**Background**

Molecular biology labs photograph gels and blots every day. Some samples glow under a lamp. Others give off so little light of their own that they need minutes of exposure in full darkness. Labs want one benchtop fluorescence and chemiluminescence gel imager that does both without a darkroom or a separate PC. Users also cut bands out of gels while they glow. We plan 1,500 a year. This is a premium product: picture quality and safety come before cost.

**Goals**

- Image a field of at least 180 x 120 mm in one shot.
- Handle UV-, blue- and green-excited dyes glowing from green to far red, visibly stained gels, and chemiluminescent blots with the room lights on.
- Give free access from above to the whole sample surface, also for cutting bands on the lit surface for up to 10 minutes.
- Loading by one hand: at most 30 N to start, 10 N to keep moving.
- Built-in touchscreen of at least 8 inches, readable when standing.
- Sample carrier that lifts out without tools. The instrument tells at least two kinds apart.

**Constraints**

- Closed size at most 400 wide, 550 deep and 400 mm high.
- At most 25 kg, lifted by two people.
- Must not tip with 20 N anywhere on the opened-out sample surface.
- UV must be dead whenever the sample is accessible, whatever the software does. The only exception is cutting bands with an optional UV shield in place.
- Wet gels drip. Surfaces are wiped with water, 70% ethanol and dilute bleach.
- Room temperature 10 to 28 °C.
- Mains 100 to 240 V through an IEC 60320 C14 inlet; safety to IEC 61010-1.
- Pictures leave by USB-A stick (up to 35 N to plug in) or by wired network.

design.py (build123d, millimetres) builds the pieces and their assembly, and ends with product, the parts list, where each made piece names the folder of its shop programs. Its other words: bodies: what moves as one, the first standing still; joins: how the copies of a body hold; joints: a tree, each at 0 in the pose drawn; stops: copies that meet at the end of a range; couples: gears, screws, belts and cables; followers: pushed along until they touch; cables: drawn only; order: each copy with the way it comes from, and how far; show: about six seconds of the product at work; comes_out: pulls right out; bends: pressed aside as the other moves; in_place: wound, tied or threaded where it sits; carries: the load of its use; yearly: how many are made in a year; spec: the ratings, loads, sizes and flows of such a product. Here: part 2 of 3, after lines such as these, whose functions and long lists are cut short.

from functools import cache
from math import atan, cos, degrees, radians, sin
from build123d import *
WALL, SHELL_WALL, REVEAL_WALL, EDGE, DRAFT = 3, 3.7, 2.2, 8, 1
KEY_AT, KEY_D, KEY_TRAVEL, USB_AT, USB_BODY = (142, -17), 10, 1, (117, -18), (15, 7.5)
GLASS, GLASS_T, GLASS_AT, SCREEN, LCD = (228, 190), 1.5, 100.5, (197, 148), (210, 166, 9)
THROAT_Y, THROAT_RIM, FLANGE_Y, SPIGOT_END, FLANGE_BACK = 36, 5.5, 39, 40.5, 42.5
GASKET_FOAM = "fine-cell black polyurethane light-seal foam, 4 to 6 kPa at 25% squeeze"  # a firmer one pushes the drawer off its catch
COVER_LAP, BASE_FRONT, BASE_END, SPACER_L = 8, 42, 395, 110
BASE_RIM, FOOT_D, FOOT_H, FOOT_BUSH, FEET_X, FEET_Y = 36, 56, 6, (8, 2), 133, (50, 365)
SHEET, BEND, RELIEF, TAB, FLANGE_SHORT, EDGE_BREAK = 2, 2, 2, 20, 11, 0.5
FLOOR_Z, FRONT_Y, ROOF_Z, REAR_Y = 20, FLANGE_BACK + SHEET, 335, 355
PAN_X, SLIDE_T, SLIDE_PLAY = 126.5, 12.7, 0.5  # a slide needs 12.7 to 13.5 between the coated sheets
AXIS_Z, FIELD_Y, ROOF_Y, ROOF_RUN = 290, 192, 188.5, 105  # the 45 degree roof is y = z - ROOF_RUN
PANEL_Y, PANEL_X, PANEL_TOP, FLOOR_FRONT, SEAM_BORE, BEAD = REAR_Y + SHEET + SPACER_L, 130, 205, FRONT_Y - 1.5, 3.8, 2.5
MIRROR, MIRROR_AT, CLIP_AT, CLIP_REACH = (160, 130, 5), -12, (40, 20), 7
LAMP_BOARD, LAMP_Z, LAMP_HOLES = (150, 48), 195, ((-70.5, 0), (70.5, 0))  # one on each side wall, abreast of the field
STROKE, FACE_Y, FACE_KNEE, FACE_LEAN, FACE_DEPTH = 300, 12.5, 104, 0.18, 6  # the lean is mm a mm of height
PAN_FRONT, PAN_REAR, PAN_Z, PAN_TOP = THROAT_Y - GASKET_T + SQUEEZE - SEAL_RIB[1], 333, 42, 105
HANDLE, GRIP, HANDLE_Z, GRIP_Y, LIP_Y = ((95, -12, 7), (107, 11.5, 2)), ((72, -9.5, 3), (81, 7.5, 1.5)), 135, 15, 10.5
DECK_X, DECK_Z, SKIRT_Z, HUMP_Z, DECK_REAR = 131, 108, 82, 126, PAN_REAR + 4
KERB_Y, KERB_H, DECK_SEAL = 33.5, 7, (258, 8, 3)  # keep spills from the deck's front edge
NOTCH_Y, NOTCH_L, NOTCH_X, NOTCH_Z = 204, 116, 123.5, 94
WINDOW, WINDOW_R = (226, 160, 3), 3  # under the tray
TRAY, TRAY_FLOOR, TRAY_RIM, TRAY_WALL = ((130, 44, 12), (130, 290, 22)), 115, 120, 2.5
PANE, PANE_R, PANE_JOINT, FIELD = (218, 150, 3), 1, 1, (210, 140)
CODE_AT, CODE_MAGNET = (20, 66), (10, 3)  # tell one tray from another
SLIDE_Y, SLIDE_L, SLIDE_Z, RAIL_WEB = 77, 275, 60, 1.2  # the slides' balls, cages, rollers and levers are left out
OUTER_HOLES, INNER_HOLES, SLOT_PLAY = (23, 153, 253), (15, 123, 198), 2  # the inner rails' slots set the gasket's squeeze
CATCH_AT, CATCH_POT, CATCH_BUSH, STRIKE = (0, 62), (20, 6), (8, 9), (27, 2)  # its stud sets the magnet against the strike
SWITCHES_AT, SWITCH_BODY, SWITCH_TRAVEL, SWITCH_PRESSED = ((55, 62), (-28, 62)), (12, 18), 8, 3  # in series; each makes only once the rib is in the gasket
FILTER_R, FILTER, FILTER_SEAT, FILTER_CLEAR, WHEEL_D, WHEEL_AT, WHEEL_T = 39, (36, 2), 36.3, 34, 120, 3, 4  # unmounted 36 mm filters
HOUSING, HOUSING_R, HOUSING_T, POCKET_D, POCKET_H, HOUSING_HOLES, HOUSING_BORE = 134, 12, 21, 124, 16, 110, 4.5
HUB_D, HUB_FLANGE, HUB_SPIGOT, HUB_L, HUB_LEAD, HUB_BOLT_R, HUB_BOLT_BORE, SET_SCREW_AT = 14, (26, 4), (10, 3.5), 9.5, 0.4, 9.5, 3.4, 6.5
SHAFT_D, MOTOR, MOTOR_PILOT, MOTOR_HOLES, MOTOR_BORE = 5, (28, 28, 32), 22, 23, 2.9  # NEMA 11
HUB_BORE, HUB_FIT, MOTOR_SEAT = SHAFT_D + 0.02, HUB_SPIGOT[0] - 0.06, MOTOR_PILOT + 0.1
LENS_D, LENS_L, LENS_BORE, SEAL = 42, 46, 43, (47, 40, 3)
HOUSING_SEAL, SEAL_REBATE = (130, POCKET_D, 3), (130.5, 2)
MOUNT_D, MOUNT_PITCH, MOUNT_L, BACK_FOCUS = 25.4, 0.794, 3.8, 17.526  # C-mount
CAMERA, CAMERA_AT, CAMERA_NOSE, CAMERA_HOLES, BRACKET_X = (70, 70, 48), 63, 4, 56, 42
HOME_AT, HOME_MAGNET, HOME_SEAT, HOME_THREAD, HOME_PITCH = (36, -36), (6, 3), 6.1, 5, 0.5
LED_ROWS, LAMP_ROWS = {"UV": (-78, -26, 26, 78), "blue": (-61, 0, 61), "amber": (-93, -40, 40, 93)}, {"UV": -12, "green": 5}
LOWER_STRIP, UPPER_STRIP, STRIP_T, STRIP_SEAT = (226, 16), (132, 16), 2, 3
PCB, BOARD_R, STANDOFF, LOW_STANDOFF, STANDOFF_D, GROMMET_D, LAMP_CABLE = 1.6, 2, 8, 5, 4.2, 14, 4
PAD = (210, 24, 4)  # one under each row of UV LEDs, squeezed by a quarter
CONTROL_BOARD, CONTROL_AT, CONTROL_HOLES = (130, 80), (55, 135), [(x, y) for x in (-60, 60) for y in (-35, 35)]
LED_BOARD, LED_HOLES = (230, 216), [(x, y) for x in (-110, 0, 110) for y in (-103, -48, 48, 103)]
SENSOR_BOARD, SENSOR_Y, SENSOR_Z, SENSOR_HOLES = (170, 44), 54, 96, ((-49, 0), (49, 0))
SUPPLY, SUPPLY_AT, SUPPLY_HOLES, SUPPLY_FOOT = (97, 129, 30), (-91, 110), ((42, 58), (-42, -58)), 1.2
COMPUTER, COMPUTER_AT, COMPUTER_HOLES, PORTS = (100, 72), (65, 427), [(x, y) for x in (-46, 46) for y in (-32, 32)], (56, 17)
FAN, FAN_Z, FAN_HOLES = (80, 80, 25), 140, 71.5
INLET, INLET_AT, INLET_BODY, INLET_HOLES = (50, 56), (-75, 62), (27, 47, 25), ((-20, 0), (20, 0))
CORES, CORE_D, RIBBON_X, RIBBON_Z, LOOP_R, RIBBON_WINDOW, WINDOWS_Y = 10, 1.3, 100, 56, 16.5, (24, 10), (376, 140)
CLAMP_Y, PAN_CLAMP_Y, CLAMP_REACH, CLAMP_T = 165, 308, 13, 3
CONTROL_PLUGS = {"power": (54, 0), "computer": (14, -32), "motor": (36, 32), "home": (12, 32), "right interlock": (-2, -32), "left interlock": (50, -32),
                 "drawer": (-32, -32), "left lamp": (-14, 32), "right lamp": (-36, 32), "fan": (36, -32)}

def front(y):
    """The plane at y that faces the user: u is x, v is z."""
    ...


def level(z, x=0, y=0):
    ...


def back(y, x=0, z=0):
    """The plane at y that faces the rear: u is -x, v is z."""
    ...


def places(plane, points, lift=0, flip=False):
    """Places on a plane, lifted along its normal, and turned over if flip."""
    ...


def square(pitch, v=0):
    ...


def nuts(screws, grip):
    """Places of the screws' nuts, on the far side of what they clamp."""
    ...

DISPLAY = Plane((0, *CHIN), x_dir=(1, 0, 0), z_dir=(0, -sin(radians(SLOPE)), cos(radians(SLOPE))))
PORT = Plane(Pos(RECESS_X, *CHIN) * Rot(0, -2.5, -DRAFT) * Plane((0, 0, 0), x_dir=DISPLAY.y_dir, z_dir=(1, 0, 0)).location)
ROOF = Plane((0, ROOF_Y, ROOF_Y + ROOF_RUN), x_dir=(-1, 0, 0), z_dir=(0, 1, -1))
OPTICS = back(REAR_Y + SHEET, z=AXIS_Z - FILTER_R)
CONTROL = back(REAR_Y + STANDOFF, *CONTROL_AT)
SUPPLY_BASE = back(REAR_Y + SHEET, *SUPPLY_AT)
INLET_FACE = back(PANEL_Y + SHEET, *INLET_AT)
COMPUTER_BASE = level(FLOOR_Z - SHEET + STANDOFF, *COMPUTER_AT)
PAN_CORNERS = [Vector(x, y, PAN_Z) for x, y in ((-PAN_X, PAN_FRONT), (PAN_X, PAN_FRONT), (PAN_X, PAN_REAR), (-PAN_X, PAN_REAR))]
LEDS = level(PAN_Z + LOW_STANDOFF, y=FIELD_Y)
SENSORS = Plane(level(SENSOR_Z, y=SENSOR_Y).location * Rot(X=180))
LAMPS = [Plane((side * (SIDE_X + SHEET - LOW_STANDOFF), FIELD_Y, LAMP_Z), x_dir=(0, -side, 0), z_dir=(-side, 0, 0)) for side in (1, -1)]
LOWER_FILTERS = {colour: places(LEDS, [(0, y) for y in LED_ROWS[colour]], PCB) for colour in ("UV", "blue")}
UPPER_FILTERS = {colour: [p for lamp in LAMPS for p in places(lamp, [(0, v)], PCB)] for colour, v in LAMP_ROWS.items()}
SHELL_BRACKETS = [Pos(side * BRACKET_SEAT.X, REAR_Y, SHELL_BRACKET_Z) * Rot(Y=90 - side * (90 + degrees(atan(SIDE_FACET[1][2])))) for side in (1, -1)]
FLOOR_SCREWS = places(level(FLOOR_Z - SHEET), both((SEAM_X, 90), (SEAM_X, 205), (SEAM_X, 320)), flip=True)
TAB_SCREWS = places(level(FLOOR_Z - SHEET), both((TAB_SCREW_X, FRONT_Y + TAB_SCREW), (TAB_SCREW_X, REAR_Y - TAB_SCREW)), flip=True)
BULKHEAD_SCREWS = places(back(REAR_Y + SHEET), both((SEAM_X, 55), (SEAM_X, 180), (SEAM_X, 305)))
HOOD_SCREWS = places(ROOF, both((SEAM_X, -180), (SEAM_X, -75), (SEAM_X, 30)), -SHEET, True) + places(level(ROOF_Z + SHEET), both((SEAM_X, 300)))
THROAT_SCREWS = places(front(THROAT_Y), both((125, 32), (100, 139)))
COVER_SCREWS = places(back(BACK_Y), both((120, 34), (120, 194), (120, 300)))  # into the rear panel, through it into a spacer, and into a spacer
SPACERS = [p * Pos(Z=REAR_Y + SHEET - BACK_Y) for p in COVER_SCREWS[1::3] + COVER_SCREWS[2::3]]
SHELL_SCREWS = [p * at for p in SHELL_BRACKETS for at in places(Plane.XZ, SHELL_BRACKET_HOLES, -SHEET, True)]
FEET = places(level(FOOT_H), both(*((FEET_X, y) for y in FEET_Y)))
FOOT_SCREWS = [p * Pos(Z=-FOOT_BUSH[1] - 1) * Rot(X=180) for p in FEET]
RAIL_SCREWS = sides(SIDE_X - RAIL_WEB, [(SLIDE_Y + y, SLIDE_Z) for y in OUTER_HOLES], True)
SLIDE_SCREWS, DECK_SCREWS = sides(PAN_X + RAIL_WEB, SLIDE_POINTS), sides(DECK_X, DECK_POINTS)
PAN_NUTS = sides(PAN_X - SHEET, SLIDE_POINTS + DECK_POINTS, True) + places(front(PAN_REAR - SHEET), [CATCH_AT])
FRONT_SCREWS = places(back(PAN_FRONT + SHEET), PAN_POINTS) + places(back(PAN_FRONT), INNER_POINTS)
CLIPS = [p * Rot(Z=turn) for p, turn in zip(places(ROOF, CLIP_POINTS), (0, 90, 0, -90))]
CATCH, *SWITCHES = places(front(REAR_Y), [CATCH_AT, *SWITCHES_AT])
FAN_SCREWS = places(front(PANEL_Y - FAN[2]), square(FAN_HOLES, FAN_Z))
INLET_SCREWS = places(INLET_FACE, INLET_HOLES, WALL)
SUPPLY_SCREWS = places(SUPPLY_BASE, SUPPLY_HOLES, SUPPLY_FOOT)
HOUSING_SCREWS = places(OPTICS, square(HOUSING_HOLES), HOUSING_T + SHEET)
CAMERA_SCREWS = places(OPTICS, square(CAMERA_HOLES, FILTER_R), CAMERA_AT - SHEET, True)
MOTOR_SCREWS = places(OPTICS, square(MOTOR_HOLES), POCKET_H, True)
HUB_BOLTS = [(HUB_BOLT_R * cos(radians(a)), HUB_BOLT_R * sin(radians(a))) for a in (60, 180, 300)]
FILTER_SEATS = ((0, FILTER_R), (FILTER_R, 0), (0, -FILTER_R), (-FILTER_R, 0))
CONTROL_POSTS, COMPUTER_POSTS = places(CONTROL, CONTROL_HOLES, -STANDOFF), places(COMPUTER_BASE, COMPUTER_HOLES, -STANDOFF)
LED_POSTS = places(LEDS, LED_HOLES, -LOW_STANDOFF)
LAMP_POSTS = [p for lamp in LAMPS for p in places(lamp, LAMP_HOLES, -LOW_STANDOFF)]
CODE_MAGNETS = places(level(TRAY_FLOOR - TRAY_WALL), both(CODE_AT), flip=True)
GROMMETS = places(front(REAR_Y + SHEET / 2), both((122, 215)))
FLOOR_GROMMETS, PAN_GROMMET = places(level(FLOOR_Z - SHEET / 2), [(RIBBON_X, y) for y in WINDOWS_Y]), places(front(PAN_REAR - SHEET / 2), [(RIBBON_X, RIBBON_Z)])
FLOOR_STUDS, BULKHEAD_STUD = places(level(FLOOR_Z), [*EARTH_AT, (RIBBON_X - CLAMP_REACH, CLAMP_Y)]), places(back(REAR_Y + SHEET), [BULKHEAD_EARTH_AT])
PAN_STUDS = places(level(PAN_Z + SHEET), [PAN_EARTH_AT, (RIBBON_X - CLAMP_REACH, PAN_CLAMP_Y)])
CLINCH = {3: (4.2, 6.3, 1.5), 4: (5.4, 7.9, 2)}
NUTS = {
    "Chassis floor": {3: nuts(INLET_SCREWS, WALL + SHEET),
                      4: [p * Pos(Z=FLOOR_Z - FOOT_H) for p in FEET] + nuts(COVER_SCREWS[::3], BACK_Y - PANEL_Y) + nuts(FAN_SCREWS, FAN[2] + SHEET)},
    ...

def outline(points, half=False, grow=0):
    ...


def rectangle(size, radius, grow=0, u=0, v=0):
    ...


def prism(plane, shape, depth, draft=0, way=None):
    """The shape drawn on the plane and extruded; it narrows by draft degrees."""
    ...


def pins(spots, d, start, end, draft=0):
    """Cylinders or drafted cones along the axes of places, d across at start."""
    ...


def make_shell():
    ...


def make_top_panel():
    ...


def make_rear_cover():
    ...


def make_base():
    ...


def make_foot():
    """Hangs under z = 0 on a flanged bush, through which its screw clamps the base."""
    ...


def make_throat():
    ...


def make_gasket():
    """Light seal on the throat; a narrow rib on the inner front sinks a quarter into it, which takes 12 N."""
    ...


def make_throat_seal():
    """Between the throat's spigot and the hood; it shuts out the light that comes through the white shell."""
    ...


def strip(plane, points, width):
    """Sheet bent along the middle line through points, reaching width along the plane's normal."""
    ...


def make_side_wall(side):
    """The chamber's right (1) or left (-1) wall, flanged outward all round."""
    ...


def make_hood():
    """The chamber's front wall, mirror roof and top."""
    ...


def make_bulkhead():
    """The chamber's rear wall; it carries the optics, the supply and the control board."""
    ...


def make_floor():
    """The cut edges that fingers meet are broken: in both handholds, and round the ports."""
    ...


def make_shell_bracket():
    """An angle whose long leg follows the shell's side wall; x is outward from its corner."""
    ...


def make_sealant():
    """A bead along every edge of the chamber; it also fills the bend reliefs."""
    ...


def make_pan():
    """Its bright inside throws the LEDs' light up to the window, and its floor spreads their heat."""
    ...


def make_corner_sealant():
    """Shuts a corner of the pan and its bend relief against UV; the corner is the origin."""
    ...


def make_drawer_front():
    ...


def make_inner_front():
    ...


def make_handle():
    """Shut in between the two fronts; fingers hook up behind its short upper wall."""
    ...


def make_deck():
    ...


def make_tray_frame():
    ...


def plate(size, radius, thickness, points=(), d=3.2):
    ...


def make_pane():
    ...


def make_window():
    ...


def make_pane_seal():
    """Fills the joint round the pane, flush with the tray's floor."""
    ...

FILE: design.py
def make_filter_seat(size):
    """A black frame round one row of LEDs, so that all their light goes through the filter on it."""
    with BuildPart() as seat:
        with BuildSketch():
            add(rectangle(size, 1) - rectangle(size, 1, -STRIP_SEAT))
        extrude(amount=STRIP_SEAT)
    return seat.part


def make_control_board():
    return plate(CONTROL_BOARD, BOARD_R, PCB, CONTROL_HOLES)


def make_led_board():
    return plate(LED_BOARD, BOARD_R, PCB, LED_HOLES)


def make_lamp_board():
    return plate(LAMP_BOARD, BOARD_R, PCB, LAMP_HOLES)


def make_sensor_board():
    return plate(SENSOR_BOARD, BOARD_R, PCB, SENSOR_HOLES)


@cache
def make_wheel_housing():
    with BuildPart() as housing:
        add(plate((HOUSING, HOUSING), HOUSING_R, HOUSING_T, square(HOUSING_HOLES), HOUSING_BORE))
        with BuildSketch():
            Circle(POCKET_D / 2)
        extrude(amount=POCKET_H, mode=Mode.SUBTRACT)
        with BuildSketch():
            Circle(SEAL_REBATE[0] / 2)
        extrude(amount=SEAL_REBATE[1], mode=Mode.SUBTRACT)
        for points, d in (([(0, 0)], MOTOR_SEAT), ([(0, FILTER_R)], LENS_BORE), (square(MOTOR_HOLES), MOTOR_BORE), ([HOME_AT], HOME_THREAD)):
            with Locations(*points):
                Hole(d / 2)
    return housing.part


@cache
def make_filter_wheel():
    """Four filter seats, one of them left open; a magnet marks its home."""
    with BuildPart() as wheel:
        with BuildSketch():
            Circle(WHEEL_D / 2)
            for points, d in (([(0, 0)], HUB_SPIGOT[0]), (FILTER_SEATS, FILTER_CLEAR), (HUB_BOLTS, HUB_BOLT_BORE), ([HOME_AT], HOME_SEAT)):
                with Locations(*points):
                    Circle(d / 2, mode=Mode.SUBTRACT)
        extrude(amount=WHEEL_T)
        with Locations(*places(level(WHEEL_T), FILTER_SEATS)):
            Hole(FILTER_SEAT / 2, FILTER[1])
    return wheel.part


@cache
def make_wheel_hub():
    bore, spigot, rim, boss = HUB_BORE / 2, HUB_FIT / 2, HUB_FLANGE[0] / 2, HUB_D / 2
    with BuildPart() as hub:
        with BuildSketch(Plane.XZ):
            Polygon((bore, -HUB_SPIGOT[1]), (spigot - HUB_LEAD, -HUB_SPIGOT[1]), (spigot, HUB_LEAD - HUB_SPIGOT[1]), (spigot, 0), (rim, 0), (rim, HUB_FLANGE[1]),
                    (boss, HUB_FLANGE[1]), (boss, HUB_L), (bore, HUB_L), align=None)
        revolve()
        with Locations(*HUB_BOLTS):
            Hole(1.5)
        add(pins(places(Plane.YZ, [(0, SET_SCREW_AT)]), 3, 0, boss), mode=Mode.SUBTRACT)
    return hub.part


@cache
def make_camera_bracket():
    foot, top, reach = HOUSING_T + SHEET / 2, CAMERA_AT - SHEET / 2, HOUSING / 2
    with BuildPart() as bracket:
        add(strip(Plane.XZ.offset(-FILTER_R - CAMERA[1] / 2 - 2), [(-reach, foot), (-BRACKET_X, foot), (-BRACKET_X, top), (BRACKET_X, top), (BRACKET_X, foot), (reach, foot)], FILTER_R + CAMERA[1] / 2 + 2 + reach))
        for points, d in ((square(HOUSING_HOLES), 4.8), (square(CAMERA_HOLES, FILTER_R), 4.5), ([(0, FILTER_R)], LENS_D + 4)):
            add(pins(places(Plane.XY, points), d, 0, CAMERA_AT), mode=Mode.SUBTRACT)
    return bracket.part


def make_ring_seal(size):
    outer, bore, thickness = size
    return rod(outer, 0, thickness, bore)


def turned(*points):
    """A round part from its (diameter, z) section."""
    with BuildPart() as part:
        with BuildSketch(Plane.XZ):
            Polygon(*((d / 2, z) for d, z in points), align=None)
        revolve()
    return part.part


# Bought parts


def make_screw(d, length, head, height, key):
    with BuildPart() as screw:
        add(turned((0, -length), (0.8 * d, -length), (d, 0.1 * d - length), (d, 0), (head, 0), (head, height), (0, height)))
        fillet(screw.edges().sort_by(Axis.Z)[-1], 0.8 * height if head > 1.8 * d else 0.2)
        with BuildSketch(level(height)):
            RegularPolygon(key / 2, 6, major_radius=False)
        extrude(amount=-0.55 * height, mode=Mode.SUBTRACT)
    return screw.part


def make_nut():
    with BuildPart() as nut:
        with BuildSketch():
            RegularPolygon(3.5, 6, major_radius=False)
            Circle(2, mode=Mode.SUBTRACT)
        extrude(amount=5)
    return nut.part


def make_spacer():
    with BuildPart() as spacer:
        with BuildSketch():
            RegularPolygon(3.5, 6, major_radius=False)
        extrude(amount=SPACER_L)
        add(rod(4, -6, 0))
        add(rod(4, SPACER_L - 10, SPACER_L), mode=Mode.SUBTRACT)
    return spacer.part


def rod(d, start, end, bore=0):
    return turned((bore, start), (d, start), (d, end), (bore, end))


def block(size, start, end, u=0, v=0, radius=0.5):
    return prism(level(start), rectangle(size, radius, u=u, v=v), end - start)


def barbs(size, wall):
    """The two catches of a snap-in body, which spring out behind a wall."""
    half = size[1] / 2
    return [prism(Plane.YZ.offset(-2), outline(((side * half, -wall - 0.05, 0), (side * (half + 0.6), -wall - 0.05, 0), (side * half, -wall - 4, 0))), 4) for side in (1, -1)]


def make_rail(member):
    """One member of a three-part 45 x 12.7 ball slide: x from the pan's wall, y from its front end."""
    sections = {"inner": ((0, 11, 0), (7.5, 11, 0), (7.5, 9.4, 0), (RAIL_WEB, 9.4, 0)),
                "middle": ((9.2, 17, 0), (1.5, 17, 0), (1.5, 11.3, 0), (8, 11.3, 0)),
                "outer": ((SLIDE_T, 22.5, 0), (5, 22.5, 0), (5, 17.3, 0), (SLIDE_T - RAIL_WEB, 17.3, 0))}
    bores = {"inner": (INNER_HOLES, 4.6, SLOT_PLAY), "outer": (OUTER_HOLES, 4.6, 0), "middle": ((INNER_HOLES[2] - STROKE / 2, OUTER_HOLES[0] + STROKE / 2), 10, SLOT_PLAY)}
    last, half = SLIDE_L - 1.5, SLIDE_L - STROKE / 2 - 4.7
    stops = {"inner": ((0, 9.2, -1.45, 0), (0, 7.5, last, 0)), "middle": ((4.5, 8, half, 0), (9.2, 11.3, last, 11), (9.2, 11.3, last, -11)),
             "outer": ((9.5, 11.5, half, 11), (9.5, 11.5, half, -11))}
    section, (at, d, play) = sections[member], bores[member]
    with BuildPart() as rail:
        add(prism(Plane.XZ, outline([*section, *((u, -v, r) for u, v, r in section[::-1])]), -SLIDE_L))
        with BuildSketch(Plane.YZ), Locations(*((y, 0) for y in at)):
            SlotOverall(d + 2 * play, d) if play else Circle(d / 2)
        extrude(amount=SLIDE_T, mode=Mode.SUBTRACT)
        add([prism(Plane.YZ.offset(x0), rectangle((3, 6), 0.2, u=y, v=z), x1 - x0) for x0, x1, y, z in stops[member]])
    return rail.part


def make_cover_glass():
    return plate(GLASS, 5, GLASS_T) - block(SCREEN, 0, GLASS_T)


def make_screen():
    return block(LCD, -LCD[2], 0, radius=2) + block(SCREEN, 0, GLASS_T)


def make_key_body():
    return turned((0, -16), (KEY_D + 2, -16), (KEY_D + 2, 0), (KEY_D + 3.5, 0), (KEY_D + 3.5, 0.6), (KEY_D + 0.1, 0.6), (KEY_D + 0.1, -5 - KEY_TRAVEL), (0, -5 - KEY_TRAVEL)) + barbs((0, KEY_D + 1.8), SHELL_WALL)


def make_usb_socket():
    """USB-A receptacle for a 12 x 4.5 plug."""
    return block(USB_BODY, -18, 0) + block((USB_BODY[0] + 2, USB_BODY[1] + 2), 0, 0.6) + barbs(USB_BODY, SHELL_WALL) - block((12.5, 5.1), -9, 1) + block((11, 1.8), -9, -0.5, v=1)


def make_switch_body():
    return block(SWITCH_BODY, -30, 0) + block((16, 22), 0, 1.5) + rod(11, 1.5, 16) + barbs(SWITCH_BODY, SHEET) - rod(6.1, 6 - SWITCH_TRAVEL, 16)


def make_motor():
    with BuildPart() as motor:
        add([block(MOTOR, 0, MOTOR[2], radius=3), rod(MOTOR_PILOT, -2, 0)])
        add([rod(SHAFT_D + 0.04, -2, 20), *pins(places(Plane.XY, square(MOTOR_HOLES)), 2.5, 0, 4.5)], mode=Mode.SUBTRACT)
    return motor.part


def make_motor_shaft():
    return rod(SHAFT_D, -19, 20) - block((4, 6), -19, -4, u=SHAFT_D / 2 + 1.5)


def make_lens():
    return turned((0, 2), (32, 2), (34, 0), (LENS_D, 0), (LENS_D, LENS_L - 8), (34, LENS_L - 6), (34, LENS_L), (MOUNT_D, LENS_L), (MOUNT_D, LENS_L + MOUNT_L), (0, LENS_L + MOUNT_L))


def make_camera():
    with BuildPart() as camera:
        add([block(CAMERA, 0, CAMERA[2], radius=6), rod(34, -CAMERA_NOSE, 0)])
        add([rod(MOUNT_D, -CAMERA_NOSE, BACK_FOCUS - CAMERA_NOSE), *pins(places(Plane.XY, square(CAMERA_HOLES)), 4, 0, 10)], mode=Mode.SUBTRACT)
        add([block((4, CAMERA[1] + 2), CAMERA[2] - 14, CAMERA[2], u=u) for u in range(-21, 22, 7)], mode=Mode.SUBTRACT)
    return camera.part


def make_supply():
    """Two corners of its cover are cut away over the screw holes in its base."""
    with BuildPart() as supply:
        add(plate(SUPPLY, 1, SUPPLY[2], SUPPLY_HOLES, 3.5))
        add([block((70, 28), 14, SUPPLY[2], v=-SUPPLY[1] / 2), *(block((14, 14), SUPPLY_FOOT, SUPPLY[2], *at) for at in SUPPLY_HOLES)], mode=Mode.SUBTRACT)
    return supply.part


def make_computer():
    return plate(COMPUTER, 2, PCB, COMPUTER_HOLES) + block(PORTS[:1] + (22,), PCB, PCB + PORTS[1], v=COMPUTER[1] / 2 - 7.5) + block((60, 36), PCB, 18, v=-8)


def make_fan():
    # Frame and rotor are one piece
    with BuildPart() as fan:
        add(plate(FAN, 4, FAN[2], square(FAN_HOLES), 4.5))
        add(rod(FAN[0] - 4, 0, FAN[2], 32), mode=Mode.SUBTRACT)
        add([Rot(Z=a) * block((FAN[0] - 2, 3), 0, 3) for a in (45, 135)])
        add([Rot(Z=a) * Pos(25, 0, 14) * Rot(X=40) * block((22, 20), -0.6, 0.6) for a in range(0, 360, 72)])
    return fan.part


def make_inlet():
    """IEC 60320 C14: pins 4 x 2, 14 apart, the earth pin 4 off and longer."""
    with BuildPart() as inlet:
        add([plate(INLET, 3, WALL, INLET_HOLES, 3.4), block(INLET_BODY, -INLET_BODY[2], 0, radius=1), block((18, 11), WALL, WALL + 4, v=17)])
        add(block((24.5, 16.5), WALL - 17, WALL, v=-6, radius=2.5), mode=Mode.SUBTRACT)
        add([block((2, 4), WALL - 17, WALL - short, u, v) for u, v, short in ((-7, -8, 4), (7, -8, 4), (0, -4, 1))])
    return inlet.part


def make_grommet():
    """Tight on its cable, against light; it is split, to go on behind the plug."""
    bore, lip = LAMP_CABLE - 0.5, GROMMET_D + 3
    return turned((bore, -3), (lip, -3), (lip, -1), (GROMMET_D, -1), (GROMMET_D, 1), (lip, 1), (lip, 3), (bore, 3))


def make_ribbon_grommet():
    lip = (RIBBON_WINDOW[0] + 3, RIBBON_WINDOW[1] + 3)
    return block(RIBBON_WINDOW, -1, 1, radius=2) + [block(lip, z, z + 2, radius=3) for z in (-3, 1)] - block((CORES * CORE_D, CORE_D - 0.1), -3, 3)


def make_catch_magnet():
    """Its face is z = 0."""
    back_of_pot = -CATCH_POT[1]
    return rod(CATCH_POT[0], back_of_pot, 0) + rod(CATCH_BUSH[0], back_of_pot - CATCH_BUSH[1], back_of_pot, 4)


def make_mirror_clip():
    return block((14, 13), 0, MIRROR[2] + 2) + block((14, 18), MIRROR[2], MIRROR[2] + 2, v=2.5) - rod(4.5, 0, 8)


def make_cable_clamp():
    return block((CLAMP_REACH + 15, 10), 0, CLAMP_T, u=CLAMP_REACH / 2 + 2.5) - block((CORES * CORE_D, 12), 0, CORE_D - 0.1, u=CLAMP_REACH) - rod(4.3, 0, CLAMP_T)


if __name__ == "__main__":
    out = Pos(Y=-STROKE)
    m3 = {length: make_screw(3, length, 5.7, 1.65, 2) for length in (6, 8)}
    m4 = {length: make_screw(4, length, 7.6, 2.2, 2.5) for length in (6, 8, 12, 16, 20, 30)}
    serrated = make_screw(3, 6, 6.9, 1.65, 2)
    clinch = {d: rod(hole, -0.9, 0, d) + rod(body, 0, height, d) for d, (hole, body, height) in CLINCH.items()}
    post, low_post = (rod(STANDOFF_D, 0, length, 3) for length in (STANDOFF, LOW_STANDOFF))
    ring = rod(9, 0, 0.8) + block((14, 5), 0, 0.8, u=-7) - rod(4.3, 0, 1)
    rails = [Pos(side * PAN_X, SLIDE_Y, SLIDE_Z) * Rot(Y=90 - 90 * side) for side in (1, -1)]
    hub = OPTICS.location * Pos(Z=WHEEL_AT + WHEEL_T)
    glass = DISPLAY.location * Pos(0, GLASS_AT, -GLASS_T)
    key, usb = places(PORT, [KEY_AT, USB_AT])
    earths, clamps = [*FLOOR_STUDS[:4], *BULKHEAD_STUD, out * PAN_STUDS[0]], [FLOOR_STUDS[4], out * PAN_STUDS[1]]
    lower_filter, upper_filter = (block(size, STRIP_SEAT, STRIP_SEAT + STRIP_T, radius=1) for size in (LOWER_STRIP, UPPER_STRIP))
    on_posts = Pos(Z=STANDOFF + PCB)
    assembly = Compound(children=[
        Location() * make_shell(),  # Shell-1
        Location() * make_top_panel(),  # Top panel-1
        *[p * make_shell_bracket() for p in SHELL_BRACKETS],  # Shell bracket
        *[p * make_spacer() for p in SPACERS],  # Cover spacer
        Location() * make_rear_cover(),  # Rear cover-1
        Location() * make_base(),  # Base-1
        *[p * make_foot() for p in FEET[::2]],  # Front foot
        *[p * make_foot() for p in FEET[1::2]],  # Rear foot
        *[p * turned((4.3, 0), (FOOT_BUSH[0], 0), (FOOT_BUSH[0], -FOOT_BUSH[1]), (12, -FOOT_BUSH[1]), (12, -FOOT_BUSH[1] - 1), (4.3, -FOOT_BUSH[1] - 1)) for p in FEET],  # Foot bush
        Location() * make_throat(),  # Throat-1
        back(SPIGOT_END).location * make_throat_seal(),  # Throat seal-1
        front(THROAT_Y).location * make_gasket(),  # Gasket-1
        glass * make_cover_glass(),  # Display glass-1
        glass * make_screen(),  # Display screen-1
        key * make_key_body(),  # Power switch-1
        key * rod(KEY_D, -5, 1),  # Power key-1
        usb * make_usb_socket(),  # USB socket-1
        Location() * make_floor(),  # Chassis floor-1
        Location() * make_side_wall(1),  # Right wall-1
        Location() * make_side_wall(-1),  # Left wall-1
        Location() * make_hood(),  # Chamber hood-1
        Location() * make_bulkhead(),  # Bulkhead-1
        Location() * make_sealant(),  # Seam sealant-1
        ROOF.location * Pos(Y=MIRROR_AT) * plate(MIRROR, 1, MIRROR[2]),  # Mirror-1
        *[p * make_mirror_clip() for p in CLIPS],  # Mirror clip
        *[p.location * make_lamp_board() for p in LAMPS],  # Upper LED board
        *[p * make_filter_seat(UPPER_STRIP) for row in UPPER_FILTERS.values() for p in row],  # Upper filter seat
        *[p * upper_filter for p in UPPER_FILTERS["UV"]],  # UV-A excitation filter
        *[p * upper_filter for p in UPPER_FILTERS["green"]],  # Green excitation filter
        OPTICS.location * make_wheel_housing(),  # Wheel housing-1
        OPTICS.location * Pos(Z=SEAL_REBATE[1] - HOUSING_SEAL[2]) * make_ring_seal(HOUSING_SEAL),  # Housing seal-1
        OPTICS.location * Pos(Z=HOUSING_T) * make_motor(),  # Stepper motor-1
        OPTICS.location * Pos(Z=HOUSING_T) * make_motor_shaft(),  # Stepper shaft-1
        hub * make_wheel_hub(),  # Wheel hub-1
        hub * Pos(SHAFT_D / 2 + 3.5, 0, SET_SCREW_AT) * Rot(Y=90) * rod(3, -4, 0),  # Set screw, thread lock-1
        hub * Pos(Z=-WHEEL_T) * make_filter_wheel(),  # Filter wheel-1
        *[hub * Pos(*at) * rod(FILTER[0], -FILTER[1], 0) for at in FILTER_SEATS[:3]],  # Emission filter
        hub * Pos(*HOME_AT, -HOME_MAGNET[1]) * rod(HOME_MAGNET[0], 0, HOME_MAGNET[1]),  # Home magnet-1
        OPTICS.location * Pos(*HOME_AT, HOUSING_T) * (rod(HOME_THREAD, -8, 0) + rod(7, 0, 6)),  # Home sensor-1
        OPTICS.location * Pos(0, FILTER_R, HOUSING_T) * make_ring_seal(SEAL),  # Lens seal-1
        OPTICS.location * make_camera_bracket(),  # Camera bracket-1
        OPTICS.location * Pos(0, FILTER_R, CAMERA_AT) * make_camera(),  # Camera-1
        OPTICS.location * Pos(0, FILTER_R, CAMERA_AT - CAMERA_NOSE - LENS_L) * make_lens(),  # Lens-1
        CONTROL.location * make_control_board(),  # Control board-1
        SUPPLY_BASE.location * make_supply(),  # Power supply-1
        COMPUTER_BASE.location * make_computer(),  # Computer-1
        front(PANEL_Y).location * Pos(Y=FAN_Z) * make_fan(),  # Fan-1
        INLET_FACE.location * make_inlet(),  # Mains inlet-1
        *[p * Pos(Z=-SHEET) * rod(4, 0, 12) for p in earths],  # Earth stud
        *[p * ring for p in earths],  # Earth lug
        *[p * Pos(Z=0.8) * make_nut() for p in earths],  # Earth nut
        *[p * Pos(Z=-SHEET) * rod(4, 0, 12) for p in clamps],  # Clamp stud
        *[p * make_cable_clamp() for p in clamps],  # Cable clamp
        *[p * Pos(Z=CLAMP_T) * make_nut() for p in clamps],  # Clamp nut
        CATCH * Pos(Z=REAR_Y - PAN_REAR - STRIKE[1]) * make_catch_magnet(),  # Catch magnet-1
        nuts([CATCH], 9)[0] * rod(4, -20, 0),  # Catch stud, thread lock-1
        nuts([CATCH], SHEET)[0] * make_nut(),  # Catch nut-1
        *[p * make_switch_body() for p in SWITCHES],  # Interlock switch
        *[p * rod(6, 6, REAR_Y - PAN_REAR + SWITCH_PRESSED) for p in SWITCHES],  # Interlock plunger
        *[p * make_grommet() for p in GROMMETS],  # Lamp grommet
        *[p * make_ribbon_grommet() for p in (*FLOOR_GROMMETS, out * PAN_GROMMET[0])],  # Drawer grommet
        *[p * Pos(X=SLIDE_PLAY) * make_rail("outer") for p in rails],  # Outer rail
        *[Pos(Y=-STROKE / 2) * p * make_rail("middle") for p in rails],  # Middle rail
        *[out * p * make_rail("inner") for p in rails],  # Inner rail
        out * make_pan(),  # Drawer pan-1
        *[out * p * clinch[4] for p in PAN_NUTS],  # Pan nut
        *[out * Pos(at) * Rot(Z=90 * k) * make_corner_sealant() for k, at in enumerate(PAN_CORNERS)],  # Corner sealant
        *[p * clinch[3] for p in nuts(SHELL_SCREWS, 2 * SHEET)],  # Bracket nut
        *[p * clinch[3] for sheet in NUTS.values() for p in sheet[3]],  # M3 nut
        *[p * clinch[4] for sheet in NUTS.values() for p in sheet[4]],  # M4 nut
        out * PAN_NUTS[-1] * Pos(Z=-SHEET) * (rod(STRIKE[0], -STRIKE[1], 0) + rod(4, 0, 6)),  # Catch strike, thread lock-1
        *[out * p * block(PAD, 0, PAD[2]) for p in places(LEDS, [(0, y) for y in LED_ROWS["UV"]], SHEET - LOW_STANDOFF)],  # Thermal pad
        out * LEDS.location * make_led_board(),  # Lower LED board-1
        *[out * p * make_filter_seat(LOWER_STRIP) for row in LOWER_FILTERS.values() for p in row],  # Lower filter seat
        *[out * p * lower_filter for p in LOWER_FILTERS["UV"]],  # UV-B excitation filter
        *[out * p * lower_filter for p in LOWER_FILTERS["blue"]],  # Blue excitation filter
        out * make_deck(),  # Deck-1
        out * Pos(0, FIELD_Y, DECK_Z - WINDOW[2]) * make_window(),  # Window-1
        out * back(PAN_FRONT, z=DECK_Z + KERB_H - DECK_SEAL[1] / 2).location * block(DECK_SEAL, 0, DECK_SEAL[2]),  # Deck seal-1
        out * SENSORS.location * make_sensor_board(),  # Sensor board-1
        out * make_drawer_front(),  # Drawer front-1
        out * make_inner_front(),  # Inner front-1
        out * make_handle(),  # Handle-1
        out * make_tray_frame(),  # Tray frame-1
        out * Pos(0, FIELD_Y, TRAY_FLOOR - PANE[2]) * make_pane(),  # Tray pane-1
        out * make_pane_seal(),  # Pane seal-1
        *[out * p * rod(CODE_MAGNET[0], 0, CODE_MAGNET[1]) for p in CODE_MAGNETS],  # Code magnet
        *[p * low_post for p in LAMP_POSTS],  # Lamp standoff
        *[p * post for p in CONTROL_POSTS],  # Control standoff
        *[p * post for p in COMPUTER_POSTS],  # Computer standoff
        *[out * p * low_post for p in LED_POSTS],  # LED standoff
        *[p * Pos(Z=LOW_STANDOFF + PCB) * m3[6] for p in LAMP_POSTS],  # Lamp screw
        *[p * on_posts * m3[6] for p in CONTROL_POSTS],  # Control screw
        *[p * on_posts * m3[6] for p in COMPUTER_POSTS],  # Computer screw
        *[out * p * m3[6] for p in places(LEDS, LED_HOLES, PCB)],  # LED screw
        *[p * m3[8] for p in INLET_SCREWS],  # Inlet screw
        *[p * m3[6] for p in SUPPLY_SCREWS],  # Supply screw
        *[p * m3[8] for p in places(OPTICS, HUB_BOLTS, WHEEL_AT, True)],  # Hub screw, thread lock
        *[p * make_screw(2.5, 8, 4.5, 2.5, 2) for p in MOTOR_SCREWS],  # Motor screw, thread lock
        *[p * serrated for p in FLOOR_SCREWS + TAB_SCREWS],  # Floor screw
        *[p * serrated for p in BULKHEAD_SCREWS],  # Bulkhead screw
        *[p * serrated for p in HOOD_SCREWS],  # Hood screw
        *[p * serrated for p in SHELL_SCREWS],  # Shell screw
        *[p * m4[12] for p in THROAT_SCREWS],  # Throat screw
        *[p * m4[16] for p in COVER_SCREWS],  # Cover screw
        *[p * m4[6] for p in RAIL_SCREWS],  # Rail screw, thread lock
        *[p * m4[8] for p in CAMERA_SCREWS],  # Camera screw
        *[p * Pos(Z=MIRROR[2] + 2) * m4[12] for p in CLIPS],  # Clip screw
        *[out * p * m4[6] for p in SLIDE_SCREWS],  # Slide screw, thread lock
        *[out * p * m4[8] for p in DECK_SCREWS],  # Deck screw
        *[p * m4[20] for p in FOOT_SCREWS],  # Foot screw
        *[p * m4[30] for p in HOUSING_SCREWS],  # Housing screw
        *[p * m4[30] for p in FAN_SCREWS],  # Fan screw, thread lock
        *[out * p * make_screw(3.5, 13, 6.6, 2.9, 2.5) for p in FRONT_SCREWS],  # Front screw
        *[out * p * make_screw(2.9, 9.5, 5.5, 2.4, 2) for p in places(SENSORS, SENSOR_HOLES, PCB)],  # Sensor screw
    ])

def copies(name, last, first=1):
    return [f"{name}-{k}" for k in range(first, last + 1)]


def put(what, way=None, travel=15):
    what = [what] if isinstance(what, str) else what
    return {"put": what, "from": list(way), "travel": travel} if way else {"put": what}


def put_sides(name, each, outward=1, travel=15):
    return [put(copies(name, each), (outward, 0, 0), travel), put(copies(name, 2 * each, each + 1), (-outward, 0, 0), travel)]


def clinched(sheet):
    """The nuts of one of the chassis' sheets, each with the way that it comes from."""
    found = {}
    for d in CLINCH:
        spots = [(owner, p) for owner in NUTS for p in NUTS[owner][d]]
        found |= {f"M{d} nut-{k}": p.z_axis.direction for k, (owner, p) in enumerate(spots, 1) if owner == sheet}
    return found


def put_sheet(sheet):
    return [put(f"{sheet}-1"), *(put(nut, way, 5) for nut, way in clinched(sheet).items())]


def made(folder, material, finish, **more):
    return {"folder": folder, "material": material, "finish": finish, **more}


def unit(name, finish, grams, *threads, **more):
    return {"bought": name, "finish": finish, "grams": grams, "threads": list(threads), **more}


def thread(male, d, pitch, start, end, at=(0, 0)):
    return {"male": male, "d": d, "pitch": pitch, "from": [*at, start], "to": [*at, end]}


def plug(plane, at, lift=PCB, body="frame", way=1):
    """Where a cable leaves a part, and the way it points."""
    return [body, plane.from_local_coords((*at, lift)) - Vector(0, STROKE * (body == "drawer"), 0), plane.z_dir * way]


def cable(d, colour, start, *rest):
    """From one plug through points on the frame, or further plugs, to the last plug."""
    *via, (body, end, way) = rest
    return {"d": d, "finish": f"{colour} plastic", "through": [start, *(p if isinstance(p, list) else ["frame", p] for p in via), [body, end, -way]]}


def drawer_run(core):
    """One core's way from the rear bay into the pan. The loop travels half the stroke, as the middle rails do."""
    x, (rear, ahead), under, loop = RIBBON_X + CORE_D * (core - (CORES - 1) / 2), WINDOWS_Y, FLOOR_Z - SHEET - CORE_D, PAN_REAR + 2 - STROKE / 2
    fixed = ((rear, FLOOR_Z + 20, DOWN), (rear, under, DOWN), (rear - 20, under, AHEAD), (ahead + 20, under, AHEAD), (ahead, under, UP), (ahead, FLOOR_Z + 2, UP), (CLAMP_Y, FLOOR_Z + CORE_D / 2, BEHIND))
    rolling = ((loop, RIBBON_Z - 2 * LOOP_R, BEHIND), (loop + LOOP_R, RIBBON_Z - LOOP_R, UP), (loop, RIBBON_Z, AHEAD))
    moving = ((PAN_REAR - SHEET - STROKE, RIBBON_Z, AHEAD), (PAN_CLAMP_Y - STROKE, PAN_Z + SHEET + CORE_D / 2, AHEAD))
    return [[body, (x, y, z), way] for body, points in (("frame", fixed), ("right runner", rolling), ("drawer", moving)) for y, z, way in points]


UP, DOWN, AHEAD, BEHIND = (0, 0, 1), (0, 0, -1), (0, -1, 0), (0, 1, 0)
HOUSE, STEEL, ALLOY, BLACK = "PC-ABS V0", "steel DC01", "aluminium 6061-T6", "black plastic"
SLIDE, TOUCH, KEY = "progressive over-travel ball slide 45 x 12.7 x 275, travel 300, adds at most 1.5 N at its open end", "touch display 9.7 inch 1024 x 768, 24 V 5 W", "snap-in push switch 12 mm, 24 V, spring return 3 N"
STEPPER, INTERLOCK = "stepper motor NEMA 11 unipolar 24 V 4 W", "sealed snap-in door interlock switch with panel gasket, 24 V 3 A, makes at 2 of 8 mm, spring return 2 N"
control = {name: plug(CONTROL, at) for name, at in CONTROL_PLUGS.items()}
terminal = [plug(SUPPLY_BASE, (27 - 9 * k, 7 - SUPPLY[1] / 2), 14) for k in range(7)]  # L, N, earth, two minus, two plus
tab = [plug(front(PANEL_Y + SHEET - INLET_BODY[2]), (INLET_AT[0] + u, INLET_AT[1] + 12), 0) for u in (-8, 0, 8)]
header = [plug(COMPUTER_BASE, (-35 + 12 * k, -31)) for k in range(7)]
lug = [plug(Plane(stud * Pos(-14, 0, 0.4) * Rot(Y=-45)), (0, 0), 0, body) for stud, body in (*((p, "frame") for p in FLOOR_STUDS[:4] + BULKHEAD_STUD), (PAN_STUDS[0], "drawer"))]
camera_plug = [plug(Plane.YZ.offset(side * CAMERA[0] / 2), (440, AXIS_Z), 0, way=side) for side in (1, -1)]
side_run = [(135, 398, 85), (162, 372, 108), (163, 335, 114), (163, 280, 145), (163, 220, 205), (162, 138, 234)]
GRIP_AT = (0, LIP_Y - STROKE, HANDLE_Z + GRIP[1][1] + 2)
FINGER_AT, THUMB_AT = ((TRAY[0][0] - WALL / 2, NOTCH_Y - STROKE, z) for z in (DECK_Z, TRAY_RIM))  # under and on the tray's handle
LOWER_GLASS, UPPER_GLASS = copies("UV-B excitation filter", 4) + copies("Blue excitation filter", 3), copies("UV-A excitation filter", 2) + copies("Green excitation filter", 2)
DRAWER_FORCES = ["Catch magnet-1", ["Gasket-1", "Inner front-1"], "the bought switches' springs", "grease in the bought slides"]

product = {
    "name": "Fluorescence and chemiluminescence gel imager",
    "yearly": 1500,
    "pieces": {
        "Shell": made("shell", HOUSE, "#e9e8e5 plastic"),
        "Shell bracket": made("shell_bracket", STEEL, "black paint"),
        "Top panel": made("top_panel", HOUSE, "#8e9194 plastic"),
        "Rear cover": made("rear_cover", HOUSE, "#4a4c4f plastic"),
        "Base": made("base", HOUSE, "#4a4c4f plastic"),
        "Front foot": made("foot", "TPE", "#00a064 plastic"),
        "Rear foot": made("foot", "TPE", BLACK),
        "Throat": made("throat", HOUSE, BLACK),
        "Gasket": made("gasket", "foam", "black foam", grade=GASKET_FOAM),
        "Throat seal": made("throat_seal", "foam", "black foam"),  # the three fixed foam seals are soft open-cell polyurethane, 20 kPa at a quarter's squeeze
        "Chassis floor": made("floor", STEEL, "black paint"),
        "Right wall": made("right_wall", STEEL, "black paint"),
        "Left wall": made("left_wall", STEEL, "black paint"),
        "Chamber hood": made("hood", STEEL, "black paint"),
        "Bulkhead": made("bulkhead", STEEL, "black paint"),
        "Camera bracket": made("camera_bracket", STEEL, "black paint"),
        "Wheel housing": made("wheel_housing", ALLOY, "black anodised aluminium"),
        "Filter wheel": made("filter_wheel", ALLOY, "black anodised aluminium"),
        "Wheel hub": made("wheel_hub", ALLOY, "black anodised aluminium"),
        "Lens seal": made("lens_seal", "foam", "black foam"),
        "Housing seal": made("housing_seal", "foam", "black foam"),
        "Upper filter seat": made("upper_seat", "silicone", "black rubber"),
        "Lower filter seat": made("lower_seat", "silicone", "black rubber"),
        "Drawer pan": made("pan", "aluminium 5052-H32", "black paint", inside="aluminium"),
        "Deck": made("deck", HOUSE, "#3c3e41 plastic"),
        "Window": made("window", "quartz glass", "clear"),  # frosted underneath: it is the diffuser too
        "Drawer front": made("drawer_front", HOUSE, "#e9e8e5 plastic"),
        "Inner front": made("inner_front", HOUSE, "#2c2d2f plastic"),
        "Handle": made("handle", HOUSE, "#00a064 plastic"),
        "Tray frame": made("tray_frame", HOUSE, "#4d5055 plastic"),
        "Tray pane": made("pane", "quartz glass", "#ffffff plastic"),  # frosted white underneath; it passes UV-B and takes ethanol
        "Control board": made("control_board", "FR4", "green"),
        "Lower LED board": made("led_board", "FR4", "white"),
        "Upper LED board": made("lamp_board", "FR4", "black"),
        "Sensor board": made("sensor_board", "FR4", "green"),
        "Display glass": unit(TOUCH, "#050505 plastic", 160, material="glass"),
        "Display screen": unit(TOUCH, "#eef0f2 plastic", 380),
        "Power switch": unit(KEY, "#e9e8e5 plastic", 4),
        "Power key": unit(KEY, "#00a064 plastic", 1),
        "USB socket": unit("snap-in USB-A panel socket", BLACK, 6),
        "Mirror": unit("front-surface mirror 160 x 130 x 5", "chrome", 260, material="glass"),
        "Mirror clip": unit("nylon mirror clip for 5 mm glass", BLACK, 2, material="PA6"),
        "Stepper motor": unit(STEPPER, "blackened steel", 105, *(thread(False, 2.5, 0.45, 0, 4.5, at) for at in square(MOTOR_HOLES))),
        "Stepper shaft": unit(STEPPER, "steel", 6),
        "Emission filter": unit("unmounted optical emission filter 36 x 2 (520/260, 590/110, 695 long-pass)", "clear", 5, material="glass"),
        "UV-B excitation filter": unit("UV-pass filter glass 226 x 16 x 2, 280-380 nm, OD 5 from 390 to 800 nm", "clear", 18, material="glass"),
        "Blue excitation filter": unit("blue filter glass 226 x 16 x 2, 420-490 nm, OD 5 from 530 to 800 nm", "clear", 18, material="glass"),
        "UV-A excitation filter": unit("UV-pass filter glass 132 x 16 x 2, 280-380 nm, OD 5 from 390 to 800 nm", "clear", 11, material="glass"),
        "Green excitation filter": unit("band-pass filter glass 132 x 16 x 2 with a frosted outer face, 495-527 nm, OD 5 from 535 to 800 nm", "clear", 11, material="glass"),
        "Home sensor": unit("Hall sensor M5 x 0.5, 5 V", "brass", 4, thread(True, HOME_THREAD, HOME_PITCH, 0, -8)),
        "Camera": unit("cooled CMOS camera 20 MP, C-mount, Peltier and heat sink, 24 V 20 W", "black anodised aluminium", 480, thread(False, MOUNT_D, MOUNT_PITCH, -CAMERA_NOSE, 2),
                       *(thread(False, 4, 0.7, 0, 10, at) for at in square(CAMERA_HOLES))),
        "Lens": unit("lens 20 mm f/0.95, C-mount", "black anodised aluminium", 190, thread(True, MOUNT_D, MOUNT_PITCH, LENS_L, LENS_L + MOUNT_L)),
        "Power supply": unit("enclosed power supply 100-240 V to 24 V 100 W", "aluminium", 340),
        "Computer": unit("Pico-ITX computer with heat sink, 24 V 12 W", "aluminium", 180),
        "Fan": unit("fan 80 x 25, 24 V 2 W", BLACK, 80),
        "Mains inlet": unit("IEC C14 mains inlet with switch and fuse 250 V 2 A", BLACK, 35),
        "Earth lug": unit("ring terminal M4", "brass", 0.6),
        "Catch magnet": unit("ferrite pot magnet 20 x 6 with M4 bush, 30 N", "zinc steel", 13, thread(False, 4, 0.7, -CATCH_POT[1] - CATCH_BUSH[1], -CATCH_POT[1])),
        "Catch strike, thread lock": unit("steel strike disc 27 x 2 with M4 stud", "zinc steel", 10, thread(True, 4, 0.7, 0, 6)),
        "Interlock switch": unit(INTERLOCK, BLACK, 9),
        "Interlock plunger": unit(INTERLOCK, "white plastic", 1),
        "Lamp grommet": unit("split rubber sealing grommet 14 for 4 mm cable", "black rubber", 1, material="rubber"),
        "Drawer grommet": unit("split rubber sealing grommet 24 x 10 for flat cable 13 x 1.3", "black rubber", 2, material="rubber"),
        "Cable clamp": unit("nylon clip for flat cable 13 x 1.3", BLACK, 1, material="PA6"),
        "Foot bush": unit("flanged steel bush 8 x 2 for M4", "zinc steel", 1.3, material="steel"),
        "Cover spacer": unit("hexagon spacer M4 x 110, male and female", "zinc steel", 35, thread(True, 4, 0.7, 0, -6), thread(False, 4, 0.7, SPACER_L, SPACER_L - 10), material="steel"),
        **{name: unit("black neutral-cure silicone sealant", "black rubber", grams, material="silicone") for name, grams in (("Seam sealant", 25), ("Corner sealant", 1), ("Pane seal", 2.5))},
        "Deck seal": unit("self-adhesive closed-cell EPDM foam tape 8 x 3", "black foam", 1, material="foam"),
        # Their teeth cut through the powder, and so bond each sheet to the earthed floor
        **{f"{name} screw": unit("serrated flange button screw M3x6", "zinc steel", 0.6, thread(True, 3, 0.5, 0, -6), material="steel") for name in ("Floor", "Bulkhead", "Hood", "Shell")},
        "Thermal pad": unit("self-adhesive ultra-soft silicone thermal pad 210 x 24 x 4, 2 W/mK", "grey rubber", 50, material="silicone"),
        "Outer rail": unit(SLIDE, "blackened steel", 170),
        "Middle rail": unit(SLIDE, "blackened steel", 130),
        "Inner rail": unit(SLIDE, "blackened steel", 90),
        **{name: {"bought": size} for size, names in {
            "MAGNET 6x3": ["Home magnet"], "MAGNET 10x3": ["Code magnet"], "CLINCH M3": ["M3 nut", "Bracket nut"], "CLINCH M4": ["M4 nut", "Pan nut"],
            "STUD M4x12": ["Earth stud", "Clamp stud"], "ISO10511 M4": ["Earth nut", "Clamp nut", "Catch nut"],
            "STANDOFF M3x8": ["Control standoff", "Computer standoff"], "STANDOFF M3x5": ["Lamp standoff", "LED standoff"],
            "ISO4026 M3x4": ["Set screw, thread lock"], "ISO4026 M4x20": ["Catch stud, thread lock"], "ISO4762 M2.5x8": ["Motor screw, thread lock"],
            "ISO7380 M3x6": ["Lamp screw", "Control screw", "Computer screw", "LED screw", "Supply screw"],
            "ISO7380 M3x8": ["Inlet screw", "Hub screw, thread lock"], "TAPPING 3.5x13": ["Front screw"], "TAPPING 2.9x9.5": ["Sensor screw"],
            "ISO7380 M4x6": ["Rail screw, thread lock"], "ISO7380 M4x8": ["Camera screw"], "ISO7380 M4x12": ["Clip screw"], "ISO7380 M4x16": ["Cover screw"],
            "ISO7380 M4x20": ["Foot screw"], "ISO7380 M4x30": ["Housing screw", "Fan screw, thread lock"]}.items() for name in names},
        **{name: {"bought": f"ISO7380 M4x{length}", "finish": "blackened steel"} for name, length in (("Throat screw", 12), ("Slide screw, thread lock", 6), ("Deck screw", 8))},
    },
    "bodies": {
        "frame": ["Chassis floor-1"],
        "drawer": ["Drawer pan-1", "Deck-1", "Window-1", "Deck seal-1", "Drawer front-1", "Inner front-1", "Handle-1", "Lower LED board-1", "Sensor board-1",
                   "Catch strike, thread lock-1", "Drawer grommet-3", "Earth stud-6", "Earth lug-6", "Earth nut-6", "Clamp stud-2", "Cable clamp-2", "Clamp nut-2",
                   *copies("Inner rail", 2), *copies("Pan nut", 11), *copies("LED standoff", 12), *copies("LED screw", 12),
                   *copies("Thermal pad", 4), *copies("Corner sealant", 4), *copies("Lower filter seat", 7), *LOWER_GLASS,
                   *copies("Slide screw, thread lock", 6), *copies("Deck screw", 4), *copies("Front screw", 6), *copies("Sensor screw", 2)],
        "right runner": ["Middle rail-1"],
        "left runner": ["Middle rail-2"],
        "tray": ["Tray frame-1", "Tray pane-1", "Pane seal-1", *copies("Code magnet", 2)],
        "wheel": ["Stepper shaft-1", "Wheel hub-1", "Set screw, thread lock-1", "Filter wheel-1", "Home magnet-1", *copies("Emission filter", 3), *copies("Hub screw, thread lock", 3)],
        "key": ["Power key-1"],
        "right plunger": ["Interlock plunger-1"],
        "left plunger": ["Interlock plunger-2"],
    },
    "joins": [
        # Glue is bonding tape under panel, brackets, display, mirror, seals and pads, and silicone at the other glass and the filter seats; neither is drawn
        *([a, b, "glue"] for a, b in (("Top panel-1", "Shell-1"), ("Mirror-1", "Chamber hood-1"), ("Display glass-1", "Shell-1"), ("Gasket-1", "Throat-1"), ("Lens seal-1", "Wheel housing-1"),
                                      ("Window-1", "Deck-1"), ("Deck seal-1", "Deck-1"), ("Tray pane-1", "Tray frame-1"), ("Pane seal-1", "Tray frame-1"), ("Code magnet-1", "Tray frame-1"),
                                      ("Code magnet-2", "Tray frame-1"), ("Home magnet-1", "Filter wheel-1"), ("Throat seal-1", "Throat-1"), ("Housing seal-1", "Wheel housing-1"))),
        *([copy, "Shell-1", "glue"] for copy in copies("Shell bracket", 2)),
        *([copy, "Drawer pan-1", "glue"] for copy in copies("Thermal pad", 4) + copies("Corner sealant", 4)),
        *([f"Lower filter seat-{k}", other, "glue"] for k, glass in enumerate(LOWER_GLASS, 1) for other in (glass, "Lower LED board-1")),
        *([f"Upper filter seat-{k}", other, "glue"] for k, glass in enumerate(UPPER_GLASS, 1) for other in (glass, f"Upper LED board-{2 - k % 2}")),
        *(["Seam sealant-1", f"{sheet}-1", "glue"] for sheet in NUTS),
        *([copy, "Filter wheel-1", "glue"] for copy in copies("Emission filter", 3)),
        *([a, b, "snap"] for a, b in (("Power switch-1", "Shell-1"), ("USB socket-1", "Shell-1"), ("Interlock switch-1", "Bulkhead-1"), ("Interlock switch-2", "Bulkhead-1"))),
        # Standoffs, studs and nuts are self-clinching: the sheet flows into their knurl and groove, which aren't drawn
        *([copy, sheet, "press"] for name, count, sheet in (("Control standoff", 4, "Bulkhead-1"), ("Computer standoff", 4, "Chassis floor-1"),
                                                           ("Earth stud", 4, "Chassis floor-1"), ("LED standoff", 12, "Drawer pan-1"), ("Pan nut", 11, "Drawer pan-1")) for copy in copies(name, count)),
        *([stud, sheet, "press"] for stud, sheet in (("Clamp stud-1", "Chassis floor-1"), ("Clamp stud-2", "Drawer pan-1"), ("Earth stud-5", "Bulkhead-1"), ("Earth stud-6", "Drawer pan-1"))),
        *([f"Lamp standoff-{k}", "Right wall-1" if k < 3 else "Left wall-1", "press"] for k in range(1, 5)),
        *([f"Bracket nut-{k}", f"Shell bracket-{(k + 1) // 2}", "press"] for k in range(1, 5)),
        *([nut, f"{sheet}-1", "press"] for sheet in NUTS for nut in clinched(sheet)),
    ],
    "joints": [
        {"name": "drawer", "type": "slide", "on": "frame", "moves": "drawer", "at": [PAN_X, 0, SLIDE_Z], "axis": BEHIND, "range": [0, STROKE]},
        *({"name": name, "type": "slide", "on": "frame", "moves": name, "at": [x, 0, SLIDE_Z], "axis": BEHIND, "range": [0, STROKE / 2]} for name, x in (("right runner", PAN_X), ("left runner", -PAN_X))),
        # The tray lies in its seat by its weight and is lifted off freely
        {"name": "tray", "type": "slide", "on": "drawer", "moves": "tray", "at": [0, FIELD_Y - STROKE, DECK_Z], "axis": UP, "range": [0, 30], "comes_out": True},
        # The stepper drives the wheel, and its current holds it at each filter
        {"name": "filter wheel", "type": "hinge", "on": "frame", "moves": "wheel", "at": OPTICS.origin, "axis": BEHIND},
        {"name": "power key", "type": "slide", "on": "frame", "moves": "key", "at": PORT.from_local_coords(KEY_AT), "axis": -PORT.z_dir, "range": [0, KEY_TRAVEL]},
        *({"name": f"{side} interlock", "type": "slide", "on": "frame", "moves": f"{side} plunger", "at": [x, REAR_Y, z], "axis": BEHIND, "range": [0, SWITCH_TRAVEL]}
          for side, (x, z) in zip(("right", "left"), SWITCHES_AT)),
    ],
    "stops": [{"joint": "drawer", "at": STROKE, "between": ["Catch strike, thread lock-1", "Catch magnet-1"]}],
    "couples": [{"follows": name, "drive": "drawer", "ratio": 0.5, "friction": True, "between": [f"Middle rail-{k}", f"Inner rail-{k}"]} for k, name in ((1, "right runner"), (2, "left runner"))],
    "followers": [{"joint": f"{side} interlock", "between": [f"Interlock plunger-{k}", "Drawer pan-1"], "toward": -1} for k, side in ((1, "right"), (2, "left"))],
    "bends": [["Gasket-1", "Inner front-1"]],
